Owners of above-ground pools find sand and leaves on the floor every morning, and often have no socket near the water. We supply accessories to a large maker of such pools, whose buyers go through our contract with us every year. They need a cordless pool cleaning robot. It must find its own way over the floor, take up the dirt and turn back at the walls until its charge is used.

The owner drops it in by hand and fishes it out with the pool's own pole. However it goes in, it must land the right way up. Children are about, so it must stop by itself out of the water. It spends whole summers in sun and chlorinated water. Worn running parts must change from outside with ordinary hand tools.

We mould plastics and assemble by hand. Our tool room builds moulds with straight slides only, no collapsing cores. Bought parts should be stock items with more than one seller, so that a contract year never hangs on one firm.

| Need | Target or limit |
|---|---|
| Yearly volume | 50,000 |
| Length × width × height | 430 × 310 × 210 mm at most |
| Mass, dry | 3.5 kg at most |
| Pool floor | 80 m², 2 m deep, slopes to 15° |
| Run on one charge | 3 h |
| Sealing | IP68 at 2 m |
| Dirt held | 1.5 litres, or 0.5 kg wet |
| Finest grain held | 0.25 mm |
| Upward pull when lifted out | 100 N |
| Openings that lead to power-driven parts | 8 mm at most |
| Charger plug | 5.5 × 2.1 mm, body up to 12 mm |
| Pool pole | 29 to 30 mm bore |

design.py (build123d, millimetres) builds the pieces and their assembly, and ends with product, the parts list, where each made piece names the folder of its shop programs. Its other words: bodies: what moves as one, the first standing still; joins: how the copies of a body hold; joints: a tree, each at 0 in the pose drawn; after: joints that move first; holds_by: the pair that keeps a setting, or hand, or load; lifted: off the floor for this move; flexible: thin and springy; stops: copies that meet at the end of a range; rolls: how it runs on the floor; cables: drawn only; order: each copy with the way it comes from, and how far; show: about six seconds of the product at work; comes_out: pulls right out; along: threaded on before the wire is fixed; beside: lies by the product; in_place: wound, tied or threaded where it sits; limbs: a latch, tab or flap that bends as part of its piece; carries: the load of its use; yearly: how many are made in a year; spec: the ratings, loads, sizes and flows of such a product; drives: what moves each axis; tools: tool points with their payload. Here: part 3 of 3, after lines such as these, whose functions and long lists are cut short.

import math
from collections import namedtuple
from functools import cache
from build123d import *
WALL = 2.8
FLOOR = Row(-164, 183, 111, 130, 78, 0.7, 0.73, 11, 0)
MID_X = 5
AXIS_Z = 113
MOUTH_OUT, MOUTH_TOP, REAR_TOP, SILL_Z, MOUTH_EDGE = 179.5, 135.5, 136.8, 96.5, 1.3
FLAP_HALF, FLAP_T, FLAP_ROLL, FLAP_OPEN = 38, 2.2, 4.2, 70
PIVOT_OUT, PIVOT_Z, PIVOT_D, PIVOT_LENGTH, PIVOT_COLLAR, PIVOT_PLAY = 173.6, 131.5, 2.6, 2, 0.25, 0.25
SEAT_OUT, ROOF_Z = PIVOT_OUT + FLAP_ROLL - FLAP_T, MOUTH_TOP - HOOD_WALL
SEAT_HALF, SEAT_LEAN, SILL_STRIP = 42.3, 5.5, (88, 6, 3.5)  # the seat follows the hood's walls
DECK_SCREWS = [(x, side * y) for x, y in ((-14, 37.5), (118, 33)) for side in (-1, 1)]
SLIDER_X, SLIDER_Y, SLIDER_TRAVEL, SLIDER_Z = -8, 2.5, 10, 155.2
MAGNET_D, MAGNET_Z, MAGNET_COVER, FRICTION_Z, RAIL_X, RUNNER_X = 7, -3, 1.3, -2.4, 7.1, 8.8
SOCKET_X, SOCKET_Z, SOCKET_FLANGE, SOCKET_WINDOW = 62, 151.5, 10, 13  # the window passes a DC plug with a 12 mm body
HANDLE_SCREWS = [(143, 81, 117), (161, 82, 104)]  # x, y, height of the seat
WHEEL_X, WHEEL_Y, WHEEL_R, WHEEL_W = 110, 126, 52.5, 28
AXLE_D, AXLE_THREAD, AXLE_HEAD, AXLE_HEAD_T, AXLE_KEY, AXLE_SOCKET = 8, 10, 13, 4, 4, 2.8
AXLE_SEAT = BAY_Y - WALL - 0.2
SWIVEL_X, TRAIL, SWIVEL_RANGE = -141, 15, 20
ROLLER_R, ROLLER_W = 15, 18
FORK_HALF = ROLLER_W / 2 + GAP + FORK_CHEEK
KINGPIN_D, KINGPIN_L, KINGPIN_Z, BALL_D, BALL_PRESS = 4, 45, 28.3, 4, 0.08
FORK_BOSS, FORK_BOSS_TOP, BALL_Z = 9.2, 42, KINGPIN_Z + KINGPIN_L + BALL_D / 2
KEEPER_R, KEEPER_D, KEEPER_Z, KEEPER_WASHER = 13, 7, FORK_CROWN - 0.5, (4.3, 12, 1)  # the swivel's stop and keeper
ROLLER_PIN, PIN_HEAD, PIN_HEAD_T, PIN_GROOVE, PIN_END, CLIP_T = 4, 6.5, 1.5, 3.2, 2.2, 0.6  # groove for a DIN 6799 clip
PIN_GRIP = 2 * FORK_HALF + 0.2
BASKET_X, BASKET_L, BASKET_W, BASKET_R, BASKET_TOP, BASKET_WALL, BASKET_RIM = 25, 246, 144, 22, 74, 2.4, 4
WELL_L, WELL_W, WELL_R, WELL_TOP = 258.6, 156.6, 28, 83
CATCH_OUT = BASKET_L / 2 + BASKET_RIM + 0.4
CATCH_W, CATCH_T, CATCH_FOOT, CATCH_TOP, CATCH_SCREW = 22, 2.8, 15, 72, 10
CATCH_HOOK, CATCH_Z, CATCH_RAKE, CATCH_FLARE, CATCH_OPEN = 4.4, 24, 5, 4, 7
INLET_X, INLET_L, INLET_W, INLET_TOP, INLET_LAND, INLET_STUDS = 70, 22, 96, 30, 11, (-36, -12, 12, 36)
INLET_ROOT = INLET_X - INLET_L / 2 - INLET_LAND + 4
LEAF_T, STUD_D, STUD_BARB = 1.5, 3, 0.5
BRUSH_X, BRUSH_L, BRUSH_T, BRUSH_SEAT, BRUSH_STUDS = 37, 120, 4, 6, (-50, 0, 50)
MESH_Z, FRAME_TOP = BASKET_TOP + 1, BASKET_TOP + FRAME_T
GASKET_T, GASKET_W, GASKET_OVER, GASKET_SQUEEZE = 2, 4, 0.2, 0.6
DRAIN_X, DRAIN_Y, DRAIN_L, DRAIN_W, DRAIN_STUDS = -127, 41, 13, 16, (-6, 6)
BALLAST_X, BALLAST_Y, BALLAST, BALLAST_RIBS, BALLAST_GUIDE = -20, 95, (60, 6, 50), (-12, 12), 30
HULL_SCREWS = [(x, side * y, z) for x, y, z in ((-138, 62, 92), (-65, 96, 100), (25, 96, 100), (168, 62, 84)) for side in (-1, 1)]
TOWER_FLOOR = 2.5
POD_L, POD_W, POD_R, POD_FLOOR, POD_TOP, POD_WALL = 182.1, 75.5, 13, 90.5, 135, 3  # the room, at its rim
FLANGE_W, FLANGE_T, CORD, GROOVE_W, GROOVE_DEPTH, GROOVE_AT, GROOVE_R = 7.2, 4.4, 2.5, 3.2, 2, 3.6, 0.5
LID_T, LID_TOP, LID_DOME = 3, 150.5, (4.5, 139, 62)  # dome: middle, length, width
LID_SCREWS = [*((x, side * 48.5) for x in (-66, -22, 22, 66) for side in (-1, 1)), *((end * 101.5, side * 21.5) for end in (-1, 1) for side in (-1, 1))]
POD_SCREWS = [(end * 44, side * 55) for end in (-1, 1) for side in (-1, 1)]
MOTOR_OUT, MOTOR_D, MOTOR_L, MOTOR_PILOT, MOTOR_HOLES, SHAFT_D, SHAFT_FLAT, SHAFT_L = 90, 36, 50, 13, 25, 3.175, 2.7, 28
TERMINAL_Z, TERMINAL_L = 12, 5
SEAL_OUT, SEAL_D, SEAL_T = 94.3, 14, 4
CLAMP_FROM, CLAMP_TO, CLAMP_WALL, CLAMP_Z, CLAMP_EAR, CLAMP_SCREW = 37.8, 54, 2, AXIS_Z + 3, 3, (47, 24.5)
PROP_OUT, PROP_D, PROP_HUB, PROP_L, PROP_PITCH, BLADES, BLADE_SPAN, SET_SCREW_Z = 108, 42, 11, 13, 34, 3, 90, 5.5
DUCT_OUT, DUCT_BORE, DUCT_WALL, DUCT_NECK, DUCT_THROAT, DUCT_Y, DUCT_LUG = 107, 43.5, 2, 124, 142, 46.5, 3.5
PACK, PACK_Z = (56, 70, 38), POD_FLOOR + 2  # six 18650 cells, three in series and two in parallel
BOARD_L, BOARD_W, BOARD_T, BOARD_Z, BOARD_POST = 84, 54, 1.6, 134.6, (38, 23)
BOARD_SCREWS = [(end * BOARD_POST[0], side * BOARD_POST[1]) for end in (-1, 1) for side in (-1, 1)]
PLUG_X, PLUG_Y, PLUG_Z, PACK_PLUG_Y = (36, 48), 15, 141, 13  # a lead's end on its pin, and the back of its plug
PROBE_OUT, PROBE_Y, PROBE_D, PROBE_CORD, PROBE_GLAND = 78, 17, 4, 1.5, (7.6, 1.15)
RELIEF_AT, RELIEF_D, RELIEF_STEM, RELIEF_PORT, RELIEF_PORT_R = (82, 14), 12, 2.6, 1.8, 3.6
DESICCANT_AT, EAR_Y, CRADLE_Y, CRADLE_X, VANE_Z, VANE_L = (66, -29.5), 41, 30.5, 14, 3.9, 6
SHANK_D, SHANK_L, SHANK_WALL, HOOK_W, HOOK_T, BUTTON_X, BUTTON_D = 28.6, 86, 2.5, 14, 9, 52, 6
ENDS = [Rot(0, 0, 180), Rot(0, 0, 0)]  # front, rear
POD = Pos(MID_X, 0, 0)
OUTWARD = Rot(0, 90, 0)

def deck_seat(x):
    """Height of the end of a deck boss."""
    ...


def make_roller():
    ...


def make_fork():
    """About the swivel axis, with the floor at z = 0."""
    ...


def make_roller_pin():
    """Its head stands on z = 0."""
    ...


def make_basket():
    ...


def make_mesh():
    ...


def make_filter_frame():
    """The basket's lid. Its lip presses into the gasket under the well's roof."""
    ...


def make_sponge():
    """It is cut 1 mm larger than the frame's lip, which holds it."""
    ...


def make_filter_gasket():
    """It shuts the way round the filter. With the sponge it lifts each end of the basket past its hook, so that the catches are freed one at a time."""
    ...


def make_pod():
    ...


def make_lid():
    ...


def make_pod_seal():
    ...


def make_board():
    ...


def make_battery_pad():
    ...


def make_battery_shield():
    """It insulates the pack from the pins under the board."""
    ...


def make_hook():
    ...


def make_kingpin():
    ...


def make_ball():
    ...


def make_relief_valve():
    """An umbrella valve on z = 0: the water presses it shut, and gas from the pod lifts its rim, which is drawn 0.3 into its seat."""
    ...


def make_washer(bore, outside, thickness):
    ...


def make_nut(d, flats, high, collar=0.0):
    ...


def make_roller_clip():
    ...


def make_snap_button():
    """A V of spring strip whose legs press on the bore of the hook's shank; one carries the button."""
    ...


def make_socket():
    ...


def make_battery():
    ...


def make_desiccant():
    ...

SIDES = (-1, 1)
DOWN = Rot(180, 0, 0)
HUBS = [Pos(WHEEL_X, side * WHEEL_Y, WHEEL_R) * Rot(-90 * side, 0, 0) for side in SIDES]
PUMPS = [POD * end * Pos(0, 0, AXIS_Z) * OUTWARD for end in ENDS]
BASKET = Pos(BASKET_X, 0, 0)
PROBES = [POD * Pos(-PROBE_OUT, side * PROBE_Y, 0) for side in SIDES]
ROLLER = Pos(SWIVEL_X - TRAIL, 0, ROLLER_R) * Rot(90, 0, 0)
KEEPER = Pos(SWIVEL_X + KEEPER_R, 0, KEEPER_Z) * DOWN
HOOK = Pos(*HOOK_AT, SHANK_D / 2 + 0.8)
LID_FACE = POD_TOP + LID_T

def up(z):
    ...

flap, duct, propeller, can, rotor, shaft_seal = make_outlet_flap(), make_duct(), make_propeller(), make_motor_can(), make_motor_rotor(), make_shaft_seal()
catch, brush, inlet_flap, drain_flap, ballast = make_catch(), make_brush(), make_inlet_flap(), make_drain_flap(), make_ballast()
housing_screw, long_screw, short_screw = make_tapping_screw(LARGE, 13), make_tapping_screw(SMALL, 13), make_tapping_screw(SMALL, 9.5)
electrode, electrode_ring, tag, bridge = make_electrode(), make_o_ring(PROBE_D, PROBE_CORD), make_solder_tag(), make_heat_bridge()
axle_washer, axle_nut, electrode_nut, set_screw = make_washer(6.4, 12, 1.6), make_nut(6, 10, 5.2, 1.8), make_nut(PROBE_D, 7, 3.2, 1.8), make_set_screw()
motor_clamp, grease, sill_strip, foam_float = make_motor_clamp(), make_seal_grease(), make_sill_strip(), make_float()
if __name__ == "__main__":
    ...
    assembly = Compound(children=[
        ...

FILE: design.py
        *[hub * up(AXLE_SEAT - WHEEL_Y) * DOWN * axle_washer for hub in HUBS],  # Axle washer
        *[hub * up(AXLE_SEAT - WHEEL_Y - 1.6) * DOWN * Rot(0, 0, 30) * axle_nut for hub in HUBS],  # Axle nut
        Pos(SWIVEL_X, 0, 0) * make_fork(),  # Roller fork-1
        Pos(SWIVEL_X, 0, KINGPIN_Z) * make_kingpin(),  # Kingpin-1
        Pos(SWIVEL_X, 0, BALL_Z) * make_ball(),  # Thrust ball-1
        KEEPER * make_washer(*KEEPER_WASHER),  # Keeper washer-1
        KEEPER * up(KEEPER_WASHER[2]) * housing_screw,  # Keeper screw-1
        ROLLER * make_roller(),  # Roller-1
        ROLLER * up(FORK_HALF) * make_roller_pin(),  # Roller pin-1
        ROLLER * up(FORK_HALF - PIN_GRIP - CLIP_T) * make_roller_clip(),  # Roller clip-1
        *[Pos(BALLAST_X, side * BALLAST_Y + BALLAST[1] / 2, FLOOR.z + WALL + BALLAST[2] / 2) * Rot(90, 0, 0) * ballast for side in SIDES],  # Ballast
        *[Pos(BALLAST_X, 0, 0) * end * foam_float for end in ENDS],  # Float
        *[Pos(DRAIN_X - DRAIN_L, side * DRAIN_Y, FLOOR.z) * DOWN * drain_flap for side in SIDES],  # Drain flap
        *[BASKET * end * Pos(CATCH_OUT, 0, 0) * catch for end in ENDS],  # Basket catch
        *[BASKET * end * Pos(CATCH_OUT + CATCH_SCREW, 0, CATCH_TOP - 3) * DOWN * housing_screw for end in ENDS],  # Catch screw
        BASKET * make_basket(),  # Basket-1
        *[BASKET * end * Pos(INLET_ROOT, 0, INLET_TOP) * inlet_flap for end in ENDS],  # Inlet flap
        *[BASKET * end * Pos(BRUSH_X, 0, 0) * brush for end in ENDS],  # Brush
        BASKET * make_filter_frame(),  # Filter frame-1
        BASKET * up(MESH_Z) * make_mesh(),  # Filter mesh-1
        BASKET * up(FRAME_TOP) * make_sponge(),  # Filter sponge-1
        BASKET * up(WELL_TOP - GASKET_T) * make_filter_gasket(),  # Filter gasket-1
        POD * make_pod(),  # Pod-1
        POD * make_lid(),  # Pod lid-1
        POD * up(POD_TOP - GROOVE_DEPTH / 2) * make_pod_seal(),  # Pod seal-1
        *[pump * up(MOTOR_OUT) * can for pump in PUMPS],  # Motor can
        *[pump * up(MOTOR_OUT) * rotor for pump in PUMPS],  # Motor rotor
        *[pump * up(SEAL_OUT + k * SEAL_T) * shaft_seal for pump in PUMPS for k in (0, 1)],  # Shaft seal
        *[pump * up(SEAL_OUT) * grease for pump in PUMPS],  # Seal grease
        *[POD * end * motor_clamp for end in ENDS],  # Motor clamp
        *[POD * end * Pos(CLAMP_SCREW[0], side * CLAMP_SCREW[1], CLAMP_Z + CLAMP_EAR) * long_screw for end in ENDS for side in SIDES],  # Motor screw
        *[POD * end * bridge for end in ENDS],  # Heat bridge
        *[pump * up(PROP_OUT) * propeller for pump in PUMPS],  # Propeller
        *[pump * Pos(SHAFT_FLAT - SHAFT_D / 2 + 4, 0, PROP_OUT + SET_SCREW_Z) * OUTWARD * set_screw for pump in PUMPS],  # Set screw
        *[POD * end * up(AXIS_Z) * duct for end in ENDS],  # Duct
        *[pump * Pos(0, side * DUCT_Y, DUCT_OUT + DUCT_LUG) * long_screw for pump in PUMPS for side in SIDES],  # Duct screw
        *[POD * end * Pos(SEAT_OUT, 0, SILL_Z - 0.1 - SILL_STRIP[1] / 2) * OUTWARD * sill_strip for end in ENDS],  # Sill strip
        POD * up(POD_FLOOR) * make_battery_pad(),  # Battery pad-1
        POD * up(PACK_Z) * make_battery(),  # Battery-1
        POD * up(PACK_Z + PACK[2]) * make_battery_shield(),  # Battery shield-1
        POD * Pos(*DESICCANT_AT, POD_FLOOR) * make_desiccant(),  # Desiccant-1
        POD * up(BOARD_Z) * make_board(),  # Control board-1
        *[POD * Pos(x, y, BOARD_Z + BOARD_T) * short_screw for x, y in BOARD_SCREWS],  # Board screw
        Pos(SOCKET_X, 0, SOCKET_Z) * make_socket(),  # Charging socket-1
        Pos(SOCKET_X, 0, LID_TOP - 2.5) * DOWN * make_nut(8, 13, 4),  # Socket nut-1
        POD * Pos(*RELIEF_AT, LID_FACE) * make_relief_valve(),  # Relief valve-1
        *[probe * up(LID_FACE) * electrode for probe in PROBES],  # Electrode
        *[probe * up(LID_FACE - PROBE_GLAND[1] / 2) * electrode_ring for probe in PROBES],  # Electrode ring
        *[probe * up(POD_TOP - 0.5) * Rot(0, 0, 90 * side) * tag for probe, side in zip(PROBES, SIDES)],  # Solder tag
        *[probe * up(POD_TOP - 0.5) * DOWN * electrode_nut for probe in PROBES],  # Electrode nut
        *[POD * Pos(x, y, LID_FACE) * long_screw for x, y in LID_SCREWS],  # Lid screw
        *[POD * Pos(x, y, POD_TOP - FLANGE_T) * DOWN * housing_screw for x, y in POD_SCREWS],  # Pod screw
        *[Pos(x, y, deck_seat(x) - 2) * DOWN * short_screw for x, y in DECK_SCREWS],  # Deck screw
        *[Pos(x, side * y, z - 2.5) * DOWN * housing_screw for x, y, z in HANDLE_SCREWS for side in SIDES],  # Handle screw
        *[Pos(x, y, z - TOWER_FLOOR) * DOWN * housing_screw for x, y, z in HULL_SCREWS],  # Hull screw
        HOOK * make_hook(),  # Retrieval hook-1
        HOOK * Pos(BUTTON_X, 0, 0) * make_snap_button(),  # Snap button-1
    ])


# ---------------------------------------------------------------- product
BLACK, DARK, PURPLE, GREY = "#202022 plastic", "#38383a plastic", "#7f35d8 plastic", "#77797c plastic"
MOTOR = "brushed DC motor 545, 12 V 35 W, with 90 C thermal cut-out and long 3.175 mm hard-chromed stainless shaft"


def made(name, material, finish, **more):
    return {name: {"folder": name.lower().replace(" ", "_"), "material": material, "finish": finish, **more}}


def stainless(name, standard, **more):
    return {name: {"bought": standard, "material": "stainless steel 316", **more}}


def copies(name, count):
    return [f"{name}-{k + 1}" for k in range(count)]


def put(names, way, travel):
    return {"put": [names] if isinstance(names, str) else names, "from": list(way), "travel": travel}


def hinge(name, at, axis, on="hull", **more):
    return {"name": name, "type": "hinge", "on": on, "moves": name, "at": list(at), "axis": list(axis), **more}


def lead(d, colour, *points):
    """A wire in the pod, through (out toward the tail, y, z) and the way it runs there."""
    return {"d": d, "finish": f"{colour} plastic", "through": [["hull", [MID_X + x, y, z], list(way)] for (x, y, z), way in points]}


def motor_leads(way):
    """The pair from the board's edge, round the motor's clamp, to its two tags."""
    tag = MOTOR_OUT - MOTOR_L - TERMINAL_L + 1
    turn = lambda points: [((way * x, way * y, z), (way * u, way * v, w)) for (x, y, z), (u, v, w) in points]
    return [lead(1.6, colour, *turn([*[((x, PLUG_Y + shift, PLUG_Z), (1, 0, 0)) for x in PLUG_X], *bend, ((tag - 3.5, 24, z), (0, -1, 0)), ((tag - 3.5, 12, z), (0, -1, 0)),
                                     ((tag, 0.3, z), (0.3, -1, 0))]))
            for colour, shift, z, bend in (("red", 2, AXIS_Z + TERMINAL_Z, [((55.5, 24, 134), (0, 0.7, -0.7)), ((42, 32, 126), (-1, 0.1, -0.1))]),
                                           ("black", -2, AXIS_Z - TERMINAL_Z, [((59.5, 20, 132), (0, 0.6, -0.8)), ((54, 32, 116), (-0.6, 0.2, -0.8)), ((41, 33, 104), (-1, -0.1, -0.4))]))]


def socket_lead(colour, shift):
    """It lies in a loop beside the rear motor, long enough to lay the lid beside the pod."""
    y = -28 - shift
    return lead(1.3, colour, *[((x, -PLUG_Y - shift, PLUG_Z - 1), (1, 0, 0)) for x in PLUG_X], ((57 - shift, -21 - shift, 131), (0.2, -0.5, -1)), ((61, y, 110), (0.2, -0.1, -1)),
                ((72, y, 99), (1, 0, 0)), ((82, y, 110), (0, 0.1, 1)), ((76 - shift, y + 5, 126), (-0.7, 0.5, 0.7)), ((65 - shift, -14 - shift, 136), (-0.7, 0.7, 0.5)),
                ((SOCKET_X - MID_X - shift, -3, SOCKET_Z - 11), (-0.2, 1, 0)))


def electrode_lead(side):
    """Its loop lies beside the front motor."""
    return lead(1.0, "blue", *[((-x, side, PLUG_Z - 2), (-1, 0, 0)) for x in (PLUG_X[0] + 2, PLUG_X[1])], ((-63, side * 7, 132.5), (-1, side * 0.7, -0.3)),
                ((-68, side * 22, 118), (0, side * 0.5, -1)), ((-68, side * 27, 102), (0, side * 0.1, -1)), ((-76, side * 28, 94), (-1, 0, 0)), ((-83, side * 29, 103), (0, side * 0.1, 1)),
                ((-PROBE_OUT, side * 33, 127), (0.1, 0, 1)), ((-PROBE_OUT, side * (PROBE_Y + 9.5), POD_TOP - 1), (0, -side, 0)))


ABOVE, BELOW = (0, 0, 1), (0, 0, -1)
WAYS = {"front": -1, "rear": 1}
WHEELS = {"near wheel": -1, "far wheel": 1}

pump_steps, duct_steps, wheel_steps = [], [], []
for k, way in enumerate(WAYS.values()):
    out, n, pair = (way, 0, 0), k + 1, (2 * k + 1, 2 * k + 2)
    # The seals go in first, so that the shaft enters their lips from behind
    pump_steps += [put(f"Shaft seal-{pair[0]}", out, 30), {"put": [f"Seal grease-{n}"], "in_place": "poured"}, put(f"Shaft seal-{pair[1]}", out, 30),
                   {"put": [f"Motor can-{n}", f"Motor rotor-{n}"], "path": [[-way * (SHAFT_L + 1), 0, 0], [0, 0, 50]]},
                   put(f"Motor clamp-{n}", ABOVE, 30), put([f"Motor screw-{i}" for i in pair], ABOVE, 40), {"put": [f"Heat bridge-{n}"], "in_place": "poured"}]
    duct_steps += [put(f"Propeller-{n}", out, 20), put(f"Set screw-{n}", BELOW, 25), put(f"Duct-{n}", out, 25),
                   put([f"Duct screw-{i}" for i in pair], out, 80), put(f"Sill strip-{n}", out, 10), put(f"Outlet flap-{n}", ABOVE, 45)]
for k, (name, side) in enumerate(WHEELS.items()):
    out, inward, n = (0, side, 0), (0, -side, 0), k + 1
    wheel_steps += [{"group": name, "steps": [{"put": [f"Wheel-{n}"]}, put(f"Tyre-{n}", out, 35), put(f"Wheel bush-{n}", inward, 25)]},
                    put(f"Axle washer-{n}", ABOVE, 70), put(f"Axle nut-{n}", ABOVE, 70),
                    put(f"@{name}", out, 30), put(f"Stub axle-{n}", out, 55), put(f"Hub cap-{n}", out, 20)]

product = {
    "name": "Cordless pool cleaning robot",
    "yearly": 50000,
    "pieces": {
        **made("Hull", "ASA", DARK), **made("Shell", "ASA", DARK), **made("Deck", "ASA", DARK), **made("Handle", "PP-GF30", BLACK),
        **made("Control panel", "ASA", PURPLE), **made("Lamp window", "PC", "clear"), **made("Charging plug", "silicone", PURPLE),
        **made("Switch slider", "ASA", PURPLE), **made("Outlet flap", "ASA", PURPLE),
        **made("Wheel", "PP", BLACK), **made("Tyre", "TPE", "black rubber"), **made("Hub cap", "ASA", PURPLE), **made("Wheel bush", "acetal (POM)", "white plastic"),

        **made("Stub axle", "stainless steel 316", "stainless steel", threads=[{"male": True, "d": 6, "pitch": 1, "from": [0, 0, -1.5], "to": [0, 0, -AXLE_THREAD]}]),
        **made("Roller fork", "acetal (POM)", BLACK), **made("Roller", "acetal (POM)", BLACK), **made("Roller pin", "stainless steel 316", "stainless steel"),
        **made("Ballast", "stainless steel 316", "stainless steel"),
        # The floats are of closed-cell expanded polypropylene, 60 g/L
        **made("Float", "foam", "black foam"),
        **made("Drain flap", "silicone", "black rubber"), **made("Inlet flap", "silicone", "white rubber"), **made("Basket catch", "acetal (POM)", GREY),
        **made("Basket", "PP", DARK), **made("Brush", "TPE", "black rubber"), **made("Filter frame", "PP", GREY),
        # The mesh is 200 micron woven polyester and the sponge open-cell polyether foam
        **made("Filter mesh", "fabric", "white fabric"), **made("Filter sponge", "foam", "blue foam"),
        **made("Filter gasket", "foam", "black foam"), **made("Sill strip", "foam", "black foam"), **made("Motor clamp", "PC-ABS", "light grey plastic"),
        **made("Pod", "PC-ABS", "light grey plastic"), **made("Pod lid", "PC", "light grey plastic"), **made("Pod seal", "silicone", "red rubber"),
        **made("Propeller", "PP-GF30", "white plastic"), **made("Duct", "ABS", BLACK), **made("Battery pad", "foam", "black foam"),
        **made("Battery shield", "PET", "white plastic"),
        **made("Control board", "FR4", "green"), **made("Retrieval hook", "PP-GF30", BLACK),
        "Motor can": {"bought": MOTOR, "material": "steel", "finish": "zinc steel", "grams": 125},
        "Motor rotor": {"bought": MOTOR, "material": "stainless steel 316", "finish": "stainless steel", "grams": 65},
        # The shaft seal is no stock size: a seal maker moulds it to order for the 1/8 inch shaft
        "Shaft seal": {"bought": "spring-loaded radial lip seal 3.175 x 14 x 4, FKM, with ribbed jacket and stainless spring", "material": "rubber FKM",
                       "finish": "black rubber", "grams": 0.8},
        "Seal grease": {"bought": "waterproof silicone grease", "material": "silicone", "finish": "white plastic", "grams": 0.2},
        "Relief valve": {"bought": "umbrella relief valve 12 mm, silicone, opens at 0.3 bar", "material": "silicone", "finish": "red rubber", "grams": 0.2},
        "Heat bridge": {"bought": "self-bonding silicone potting compound, thermally conductive, 1.5 W/mK", "material": "silicone", "finish": "grey plastic", "grams": 29},
        "Magnet cover": {"bought": "two-part epoxy potting resin", "material": "epoxy", "finish": "black plastic", "grams": 0.1},
        "Battery": {"bought": "lithium-ion battery pack 10.8 V 7000 mAh, 3S2P 18650, with 10 A protection board and thermistor", "material": "PVC",
                    "finish": "blue plastic", "grams": 310},
        "Desiccant": {"bought": "silica gel sachet 2 g, self-adhesive", "material": "card", "finish": "white plastic", "grams": 2},
        "Solder tag": {"bought": "solder tag M4, tinned brass", "material": "brass C260", "finish": "tin", "grams": 0.2},
        "Snap button": {"bought": "single-end snap button for tubes, 6 mm head", "material": "stainless spring steel 301", "finish": "blackened steel", "grams": 2.5,
                        "flexible": True},
        # The socket is the watertight kind, bedded and potted in sealant, and the magnet is epoxy-coated N52; the charger is left out
        "Charging socket": {"bought": "JACK 5.5x2.1"}, "Socket nut": {"bought": "ISO4035 M8x1"}, "Magnet": {"bought": f"MAGNET {MAGNET_D}x3"},
        "Friction ring": {"bought": "ORING 9x2"}, "Electrode ring": {"bought": f"ORING {PROBE_D}x{PROBE_CORD}"},
        **stainless("Axle washer", "ISO7089 M6"), **stainless("Axle nut", "ISO7040 M6"), **stainless("Roller clip", "DIN6799 3.2"),
        **stainless("Kingpin", f"ISO2338 {KINGPIN_D}x{KINGPIN_L}"), **stainless("Thrust ball", f"BALL {BALL_D}"),
        **stainless("Keeper washer", "large washer ISO 7093 M4, 4.3 x 12 x 1", finish="stainless steel", grams=0.8),
        **stainless("Electrode", "pan head screw with collar DIN 967 M4x10", finish="stainless steel", grams=2,
                    threads=[{"male": True, "d": PROBE_D, "pitch": 0.7, "from": [0, 0, -1.4], "to": [0, 0, -10]}]),
        **stainless("Electrode nut", "ISO10511 M4"),
        # Set screws come with a nylon locking patch
        **stainless("Set screw", "ISO4026 M2x4"),
        **{name: {"bought": f"TAPPING {size}", "material": "stainless steel 316"}
           for size, names in (("3.5x13", ("Hull screw", "Pod screw", "Handle screw", "Catch screw", "Keeper screw")),
                               ("2.9x13", ("Lid screw", "Duct screw", "Motor screw")),
                               ("2.9x9.5", ("Deck screw", "Board screw")))
           for name in names},
    },
    "bodies": {
        "hull": ["Hull-1"],
        **{f"{end} propeller": [f"{piece}-{k + 1}" for piece in ("Motor rotor", "Propeller", "Set screw")] for k, end in enumerate(WAYS)},
        **{f"{end} flap": [f"Outlet flap-{k + 1}"] for k, end in enumerate(WAYS)},
        **{name: [f"{piece}-{k + 1}" for piece in ("Wheel", "Tyre", "Hub cap", "Wheel bush")] for k, name in enumerate(WHEELS)},
        "swivel": ["Roller fork-1", "Kingpin-1", "Roller pin-1", "Roller clip-1"],
        "roller": ["Roller-1"],
        "switch": ["Switch slider-1", "Magnet-1", "Magnet cover-1", "Friction ring-1"],
        "basket": ["Basket-1", "Filter frame-1", "Filter mesh-1", "Filter sponge-1", *copies("Inlet flap", 2), *copies("Brush", 2)],
    },
    "joins": [
        *[[f"{a}-{n}", f"{b}-{n}", how] for n in (1, 2) for a, b, how in (("Tyre", "Wheel", "overmould"), ("Wheel bush", "Wheel", "snap"), ("Hub cap", "Wheel", "snap"))],
        # The soft flaps and brushes are buttoned on by barbed studs
        *[[f"{a}-{n}", b, how] for n in (1, 2) for a, b, how in (("Inlet flap", "Basket-1", "snap"), ("Brush", "Basket-1", "snap"), ("Drain flap", "Hull-1", "snap"))],
        *[[seal, "Pod-1", "press"] for seal in copies("Shaft seal", 4)],
        *[[block, "Shell-1", "press"] for block in copies("Float", 2)],
        *[[f"Motor clamp-{n}", f"Motor can-{n}", "clamp"] for n in (1, 2)],
        ["Roller fork-1", "Kingpin-1", "overmould"], ["Thrust ball-1", "Hull-1", "press"], ["Roller clip-1", "Roller pin-1", "snap"], ["Snap button-1", "Retrieval hook-1", "snap"],
        ["Magnet-1", "Switch slider-1", "glue"], ["Magnet cover-1", "Switch slider-1", "glue"], ["Friction ring-1", "Switch slider-1", "press"],
        ["Filter frame-1", "Filter mesh-1", "overmould"], ["Filter frame-1", "Basket-1", "snap"], ["Filter sponge-1", "Filter frame-1", "press"],
        # The window is welded ultrasonically; the 0.4 mm ridge that melts away under its flange is left out
        ["Lamp window-1", "Pod lid-1", "weld"], ["Charging socket-1", "Pod lid-1", "glue"], ["Relief valve-1", "Pod lid-1", "snap"],
        ["Charging plug-1", "Control panel-1", "snap"], ["Filter gasket-1", "Hull-1", "glue"], *[[f"Sill strip-{n}", f"Duct-{n}", "glue"] for n in (1, 2)],
        ["Desiccant-1", "Pod-1", "glue"], ["Battery pad-1", "Pod-1", "glue"], ["Battery shield-1", "Battery-1", "glue"],
        *[[bridge, "Pod-1", "glue"] for bridge in copies("Heat bridge", 2)],
    ],
    "joints": [
        *[hinge(f"{end} propeller", (MID_X + way * MOTOR_OUT, 0, AXIS_Z), (way, 0, 0)) for end, way in WAYS.items()],
        *[hinge(f"{end} flap", (MID_X + way * PIVOT_OUT, 0, PIVOT_Z), (0, -way, 0), range=[0, FLAP_OPEN], holds_by="load") for end, way in WAYS.items()],
        *[hinge(name, (WHEEL_X, side * WHEEL_Y, WHEEL_R), (0, 1, 0)) for name, side in WHEELS.items()],
        # The nose's weight stands on the thrust ball, and the kingpin's friction is 0.4 N mm a newton: on the 15 mm trail a floor friction of 0.04 swings it
        hinge("swivel", (SWIVEL_X, 0, FORK_BOSS_TOP + 2), (0, 0, 1), range=[-SWIVEL_RANGE, SWIVEL_RANGE], holds_by="load"),
        hinge("roller", (SWIVEL_X - TRAIL, 0, ROLLER_R), (0, 1, 0), on="swivel"),
        {"name": "switch", "type": "slide", "on": "hull", "moves": "switch", "at": [SLIDER_X, SLIDER_Y, SLIDER_Z], "axis": [0, -1, 0], "range": [0, SLIDER_TRAVEL],
         "holds_by": ["Friction ring-1", "Pod lid-1"]},
        {"name": "basket", "type": "slide", "on": "hull", "moves": "basket", "at": [BASKET_X, 0, BASKET_TOP], "axis": [0, 0, -1], "range": [0, 80],
         "comes_out": True, "lifted": True, "after": {f"{end} catch": CATCH_OPEN for end in WAYS}, "holds_by": ["Basket catch-1", "Basket-1"]},
    ],
    "limbs": [
        *[{"name": f"{end} catch", "of": f"Basket catch-{k + 1}", "box": [[-CATCH_HOOK - 1, -12, 5], [CATCH_FLARE + 3, 12, CATCH_TOP - 8]],
           "at": [BASKET_X + way * (CATCH_OUT + CATCH_T / 2), 0, CATCH_TOP - 8], "axis": [0, -way, 0], "range": [0, CATCH_OPEN]}
          for k, (end, way) in enumerate(WAYS.items())],
        *[{"name": f"{end} inlet", "of": f"Inlet flap-{k + 1}", "box": [[5, -52, -1], [35, 52, 3]], "at": [BASKET_X + way * (INLET_ROOT + 5), 0, INLET_TOP + LEAF_T],
           "axis": [0, -way, 0], "range": [0, 80]}
          for k, (end, way) in enumerate(WAYS.items())],
    ],
    "stops": [
        *[{"joint": f"{end} flap", "at": angle, "between": [f"Outlet flap-{k + 1}", f"Duct-{k + 1}"]} for k, end in enumerate(WAYS) for angle in (0, FLAP_OPEN)],
        *[{"joint": "swivel", "at": side * SWIVEL_RANGE, "between": ["Roller fork-1", "Hull-1"]} for side in SIDES],
        *[{"joint": "switch", "at": at, "between": ["Switch slider-1", "Control panel-1"]} for at in (0, SLIDER_TRAVEL)],
        {"joint": "basket", "at": 0, "between": ["Filter frame-1", "Filter gasket-1"]},
    ],
    "rolls": {"along": [-1, 0, 0], "wheels": [["near wheel", "Tyre-1"], ["far wheel", "Tyre-2"], ["roller", "Roller-1"]]},
    # Direct drive; 35 W in gives 55 mN m at 3600 rpm, and the controller's 5 A limit 90 mN m. The wheels run free.
    # On level floor and downhill the controller holds 18 W: 3175 rpm, 93 L/min and 1.65 N of thrust. Uphill it gives 3600 rpm: 25.5 W, 105 L/min and 2.1 N.
    # A motor has about 6 K/W to the water through its potting: 22 K over it on level floor, 43 K at the rated load, each motor running half the time.
    "drives": [{"joint": f"{end} propeller", "by": [f"Motor can-{k + 1}", f"Motor rotor-{k + 1}"], "rated": 0.055, "peak": 0.09, "speed": 21600,
                "brake": False} for k, end in enumerate(WAYS)],
    "tools": [{"on": "Basket-1", "at": [BASKET_X, 0, INLET_TOP], "payload_kg": 0.5}],
    # Supply: battery 10.8 V, 10 A (J1, red and black 18 AWG; yellow thermistor lead) -> 7 A fuse -> main transistor, which the reed switch under
    #   the slider works, so that off cuts both motors -> motor rail 10.8 V, 5 A, one motor at a time.
    # Logic: 3.3 V, 30 mA for controller, sensor and lamp, from the motor rail or from the charger, so that they also work while it charges switched off.
    # Front motor: transistor Q1 and J2; rear motor: Q2 and J3; 20 AWG pairs, 10 A plugs, and a shunt each, read by the amplifiers U4 and U5, for the current limit and the stall cut-off.
    # Wall and slope sensor: the accelerometer U3 on the board; at a bump or a standstill the controller swaps the motors.
    # Charger 12.6 V, 1.8 A: socket -> J4 -> Q4 and Q5 -> fuse. The controller closes them only under 13 V and with the pack at 0 to 45 C, opens them
    #   once a second to see whether the charger is still there, locks the motors out, and shows charging and full on the lamp.
    # Water sensor: two electrodes -> J5 -> controller. There are no brakes, encoders or fans.
    # The leads end in keyed plugs on the board's sockets; the plugs are left out
    "cables": [
        *motor_leads(-1), *motor_leads(1),
        *[lead(d, colour, ((-PACK[0] / 2, 32, 120 - 3 * k), (-1, 0, 0)), ((-43 - 2 * k, 32, 121 - 3 * k), (-1, 0, 0.2)), ((-57.5 - 1.2 * k, 25 - 3 * k, 131.5), (-0.2, -0.65, 0.75)),
               *[((-x, PACK_PLUG_Y + 4 - 4 * k, PLUG_Z), (1, 0, 0)) for x in PLUG_X[::-1]])
          for k, (d, colour) in enumerate(((1.9, "red"), (1.2, "yellow"), (1.9, "black")))],
        socket_lead("red", 1.25), socket_lead("black", -1.25), *[electrode_lead(side) for side in SIDES],
    ],
    "order": [
        {"put": ["Hull-1"]},
        put(copies("Ballast", 2), ABOVE, 110), put(copies("Drain flap", 2), BELOW, 10), put("Filter gasket-1", BELOW, 80),
        put(copies("Basket catch", 2), BELOW, 70), put(copies("Catch screw", 2), BELOW, 80),
        {"group": "castor", "steps": [{"put": ["Kingpin-1"]}, put("Roller fork-1", BELOW, 20), put("Roller-1", BELOW, 25), put("Roller pin-1", (0, -1, 0), 35),
                                      put("Roller clip-1", (-1, 0, 0), 15)]},
        put("Thrust ball-1", BELOW, 70), put("@castor", BELOW, 70), put("Keeper washer-1", BELOW, 30), put("Keeper screw-1", BELOW, 40),
        *wheel_steps,
        {"group": "top", "steps": [
            {"put": ["Shell-1"]}, put("Deck-1", ABOVE, 25), put(copies("Deck screw", 4), BELOW, 120), put("Handle-1", ABOVE, 60), put(copies("Handle screw", 4), BELOW, 100),
            {"group": "drive", "steps": [
                {"put": ["Pod-1"]}, put("Desiccant-1", ABOVE, 50), *pump_steps, put("Battery pad-1", ABOVE, 50), put("Battery-1", ABOVE, 50),
                # The board's plugs are mated in the open, and those of the lid's long leads while the lid stands beside the pod
                put("Battery shield-1", ABOVE, 15), put("Control board-1", ABOVE, 15), put(copies("Board screw", 4), ABOVE, 20), put("Pod seal-1", ABOVE, 10),
                {"group": "lid", "steps": [
                    {"put": ["Pod lid-1"]}, put("Lamp window-1", ABOVE, 15), put("Charging socket-1", ABOVE, 25), put("Socket nut-1", BELOW, 25),
                    put(copies("Electrode ring", 2), ABOVE, 20), put(copies("Electrode", 2), ABOVE, 25), put(copies("Solder tag", 2), BELOW, 15),
                    put(copies("Electrode nut", 2), BELOW, 15), put("Relief valve-1", ABOVE, 15)]},
                put("@lid", ABOVE, 20), put(copies("Lid screw", len(LID_SCREWS)), ABOVE, 30), *duct_steps,
                {"group": "slider", "steps": [{"put": ["Switch slider-1"]}, put("Magnet-1", BELOW, 10), {"put": ["Magnet cover-1"], "in_place": "poured"},
                                              put("Friction ring-1", BELOW, 10)]},
                put("@slider", ABOVE, 15), put("Control panel-1", ABOVE, 20), put("Charging plug-1", ABOVE, 15)]},
            put("@drive", BELOW, 130), put(copies("Pod screw", 4), BELOW, 110), put(copies("Float", 2), BELOW, 100)]},
        put("@top", ABOVE, 90), put(copies("Hull screw", len(HULL_SCREWS)), BELOW, 110),
        {"group": "filter", "steps": [
            {"put": ["Basket-1"]}, put(copies("Inlet flap", 2), ABOVE, 50), put(copies("Brush", 2), BELOW, 15),
            {"group": "screen", "steps": [{"put": ["Filter mesh-1"]}, put("Filter frame-1", ABOVE, 15)]},
            put("@screen", ABOVE, 15), put("Filter sponge-1", ABOVE, 15)]},
        put("@filter", BELOW, 85),
        put("Retrieval hook-1", ABOVE, 40), put("Snap button-1", (-1, 0, 0), 90),
    ],
    "beside": ["Retrieval hook-1", "Snap button-1"],
    # Nose first, the roller leads its swivel and swings to a stop, which curves the path; tail first, it trails straight
    "show": [
        {"move": {"switch": SLIDER_TRAVEL}, "seconds": 0.3}, {"light": True, "seconds": 0.2},
        {"move": {"rear propeller": 360, "rear flap": FLAP_OPEN, "front inlet": 60, "rear inlet": 60, "swivel": SWIVEL_RANGE}, "seconds": 0.5},
        {"move": {"rear propeller": 2880, "roll": 250}, "seconds": 2, "steady": True},
        {"move": {"rear flap": 0, "front propeller": 360, "front flap": FLAP_OPEN, "swivel": 0}, "seconds": 0.7},
        {"move": {"front propeller": 2880, "roll": 0}, "seconds": 2, "steady": True},
        {"move": {"front flap": 0, "front inlet": 0, "rear inlet": 0, "switch": 0}, "seconds": 0.5},
    ],
    "carries": [{"on": ["Basket-1"], "newtons": 25}],  # full of water and dirt, as it is lifted out
    # A flow's bore is the gap between the guard vanes. About an eighth of a flow goes round the clean filter, through the deck's vents and the housing's seams.
    # Watts is the draw on level floor, one motor at a time; slopes shorten the run.
    "spec": {"grams": 3100, "volts": 10.8, "watts": 18, "ip": 68, "run_hours": 3,
             "flows": [{"of": "water", "bar": 0.02, "in": [BASKET_X - way * INLET_X, 0, FLOOR.z + 3], "out": [MID_X + way * (SEAT_OUT - 3), 0, AXIS_Z], "bore": 6,
                        "open": {"front inlet": 60, "rear inlet": 60, f"{end} flap": FLAP_OPEN}} for end, way in WAYS.items()],
             "loads": [{"on": "Handle-1", "newtons": 100, "way": [0, 0, 1], "at": [182, 0, 174]}]},
}
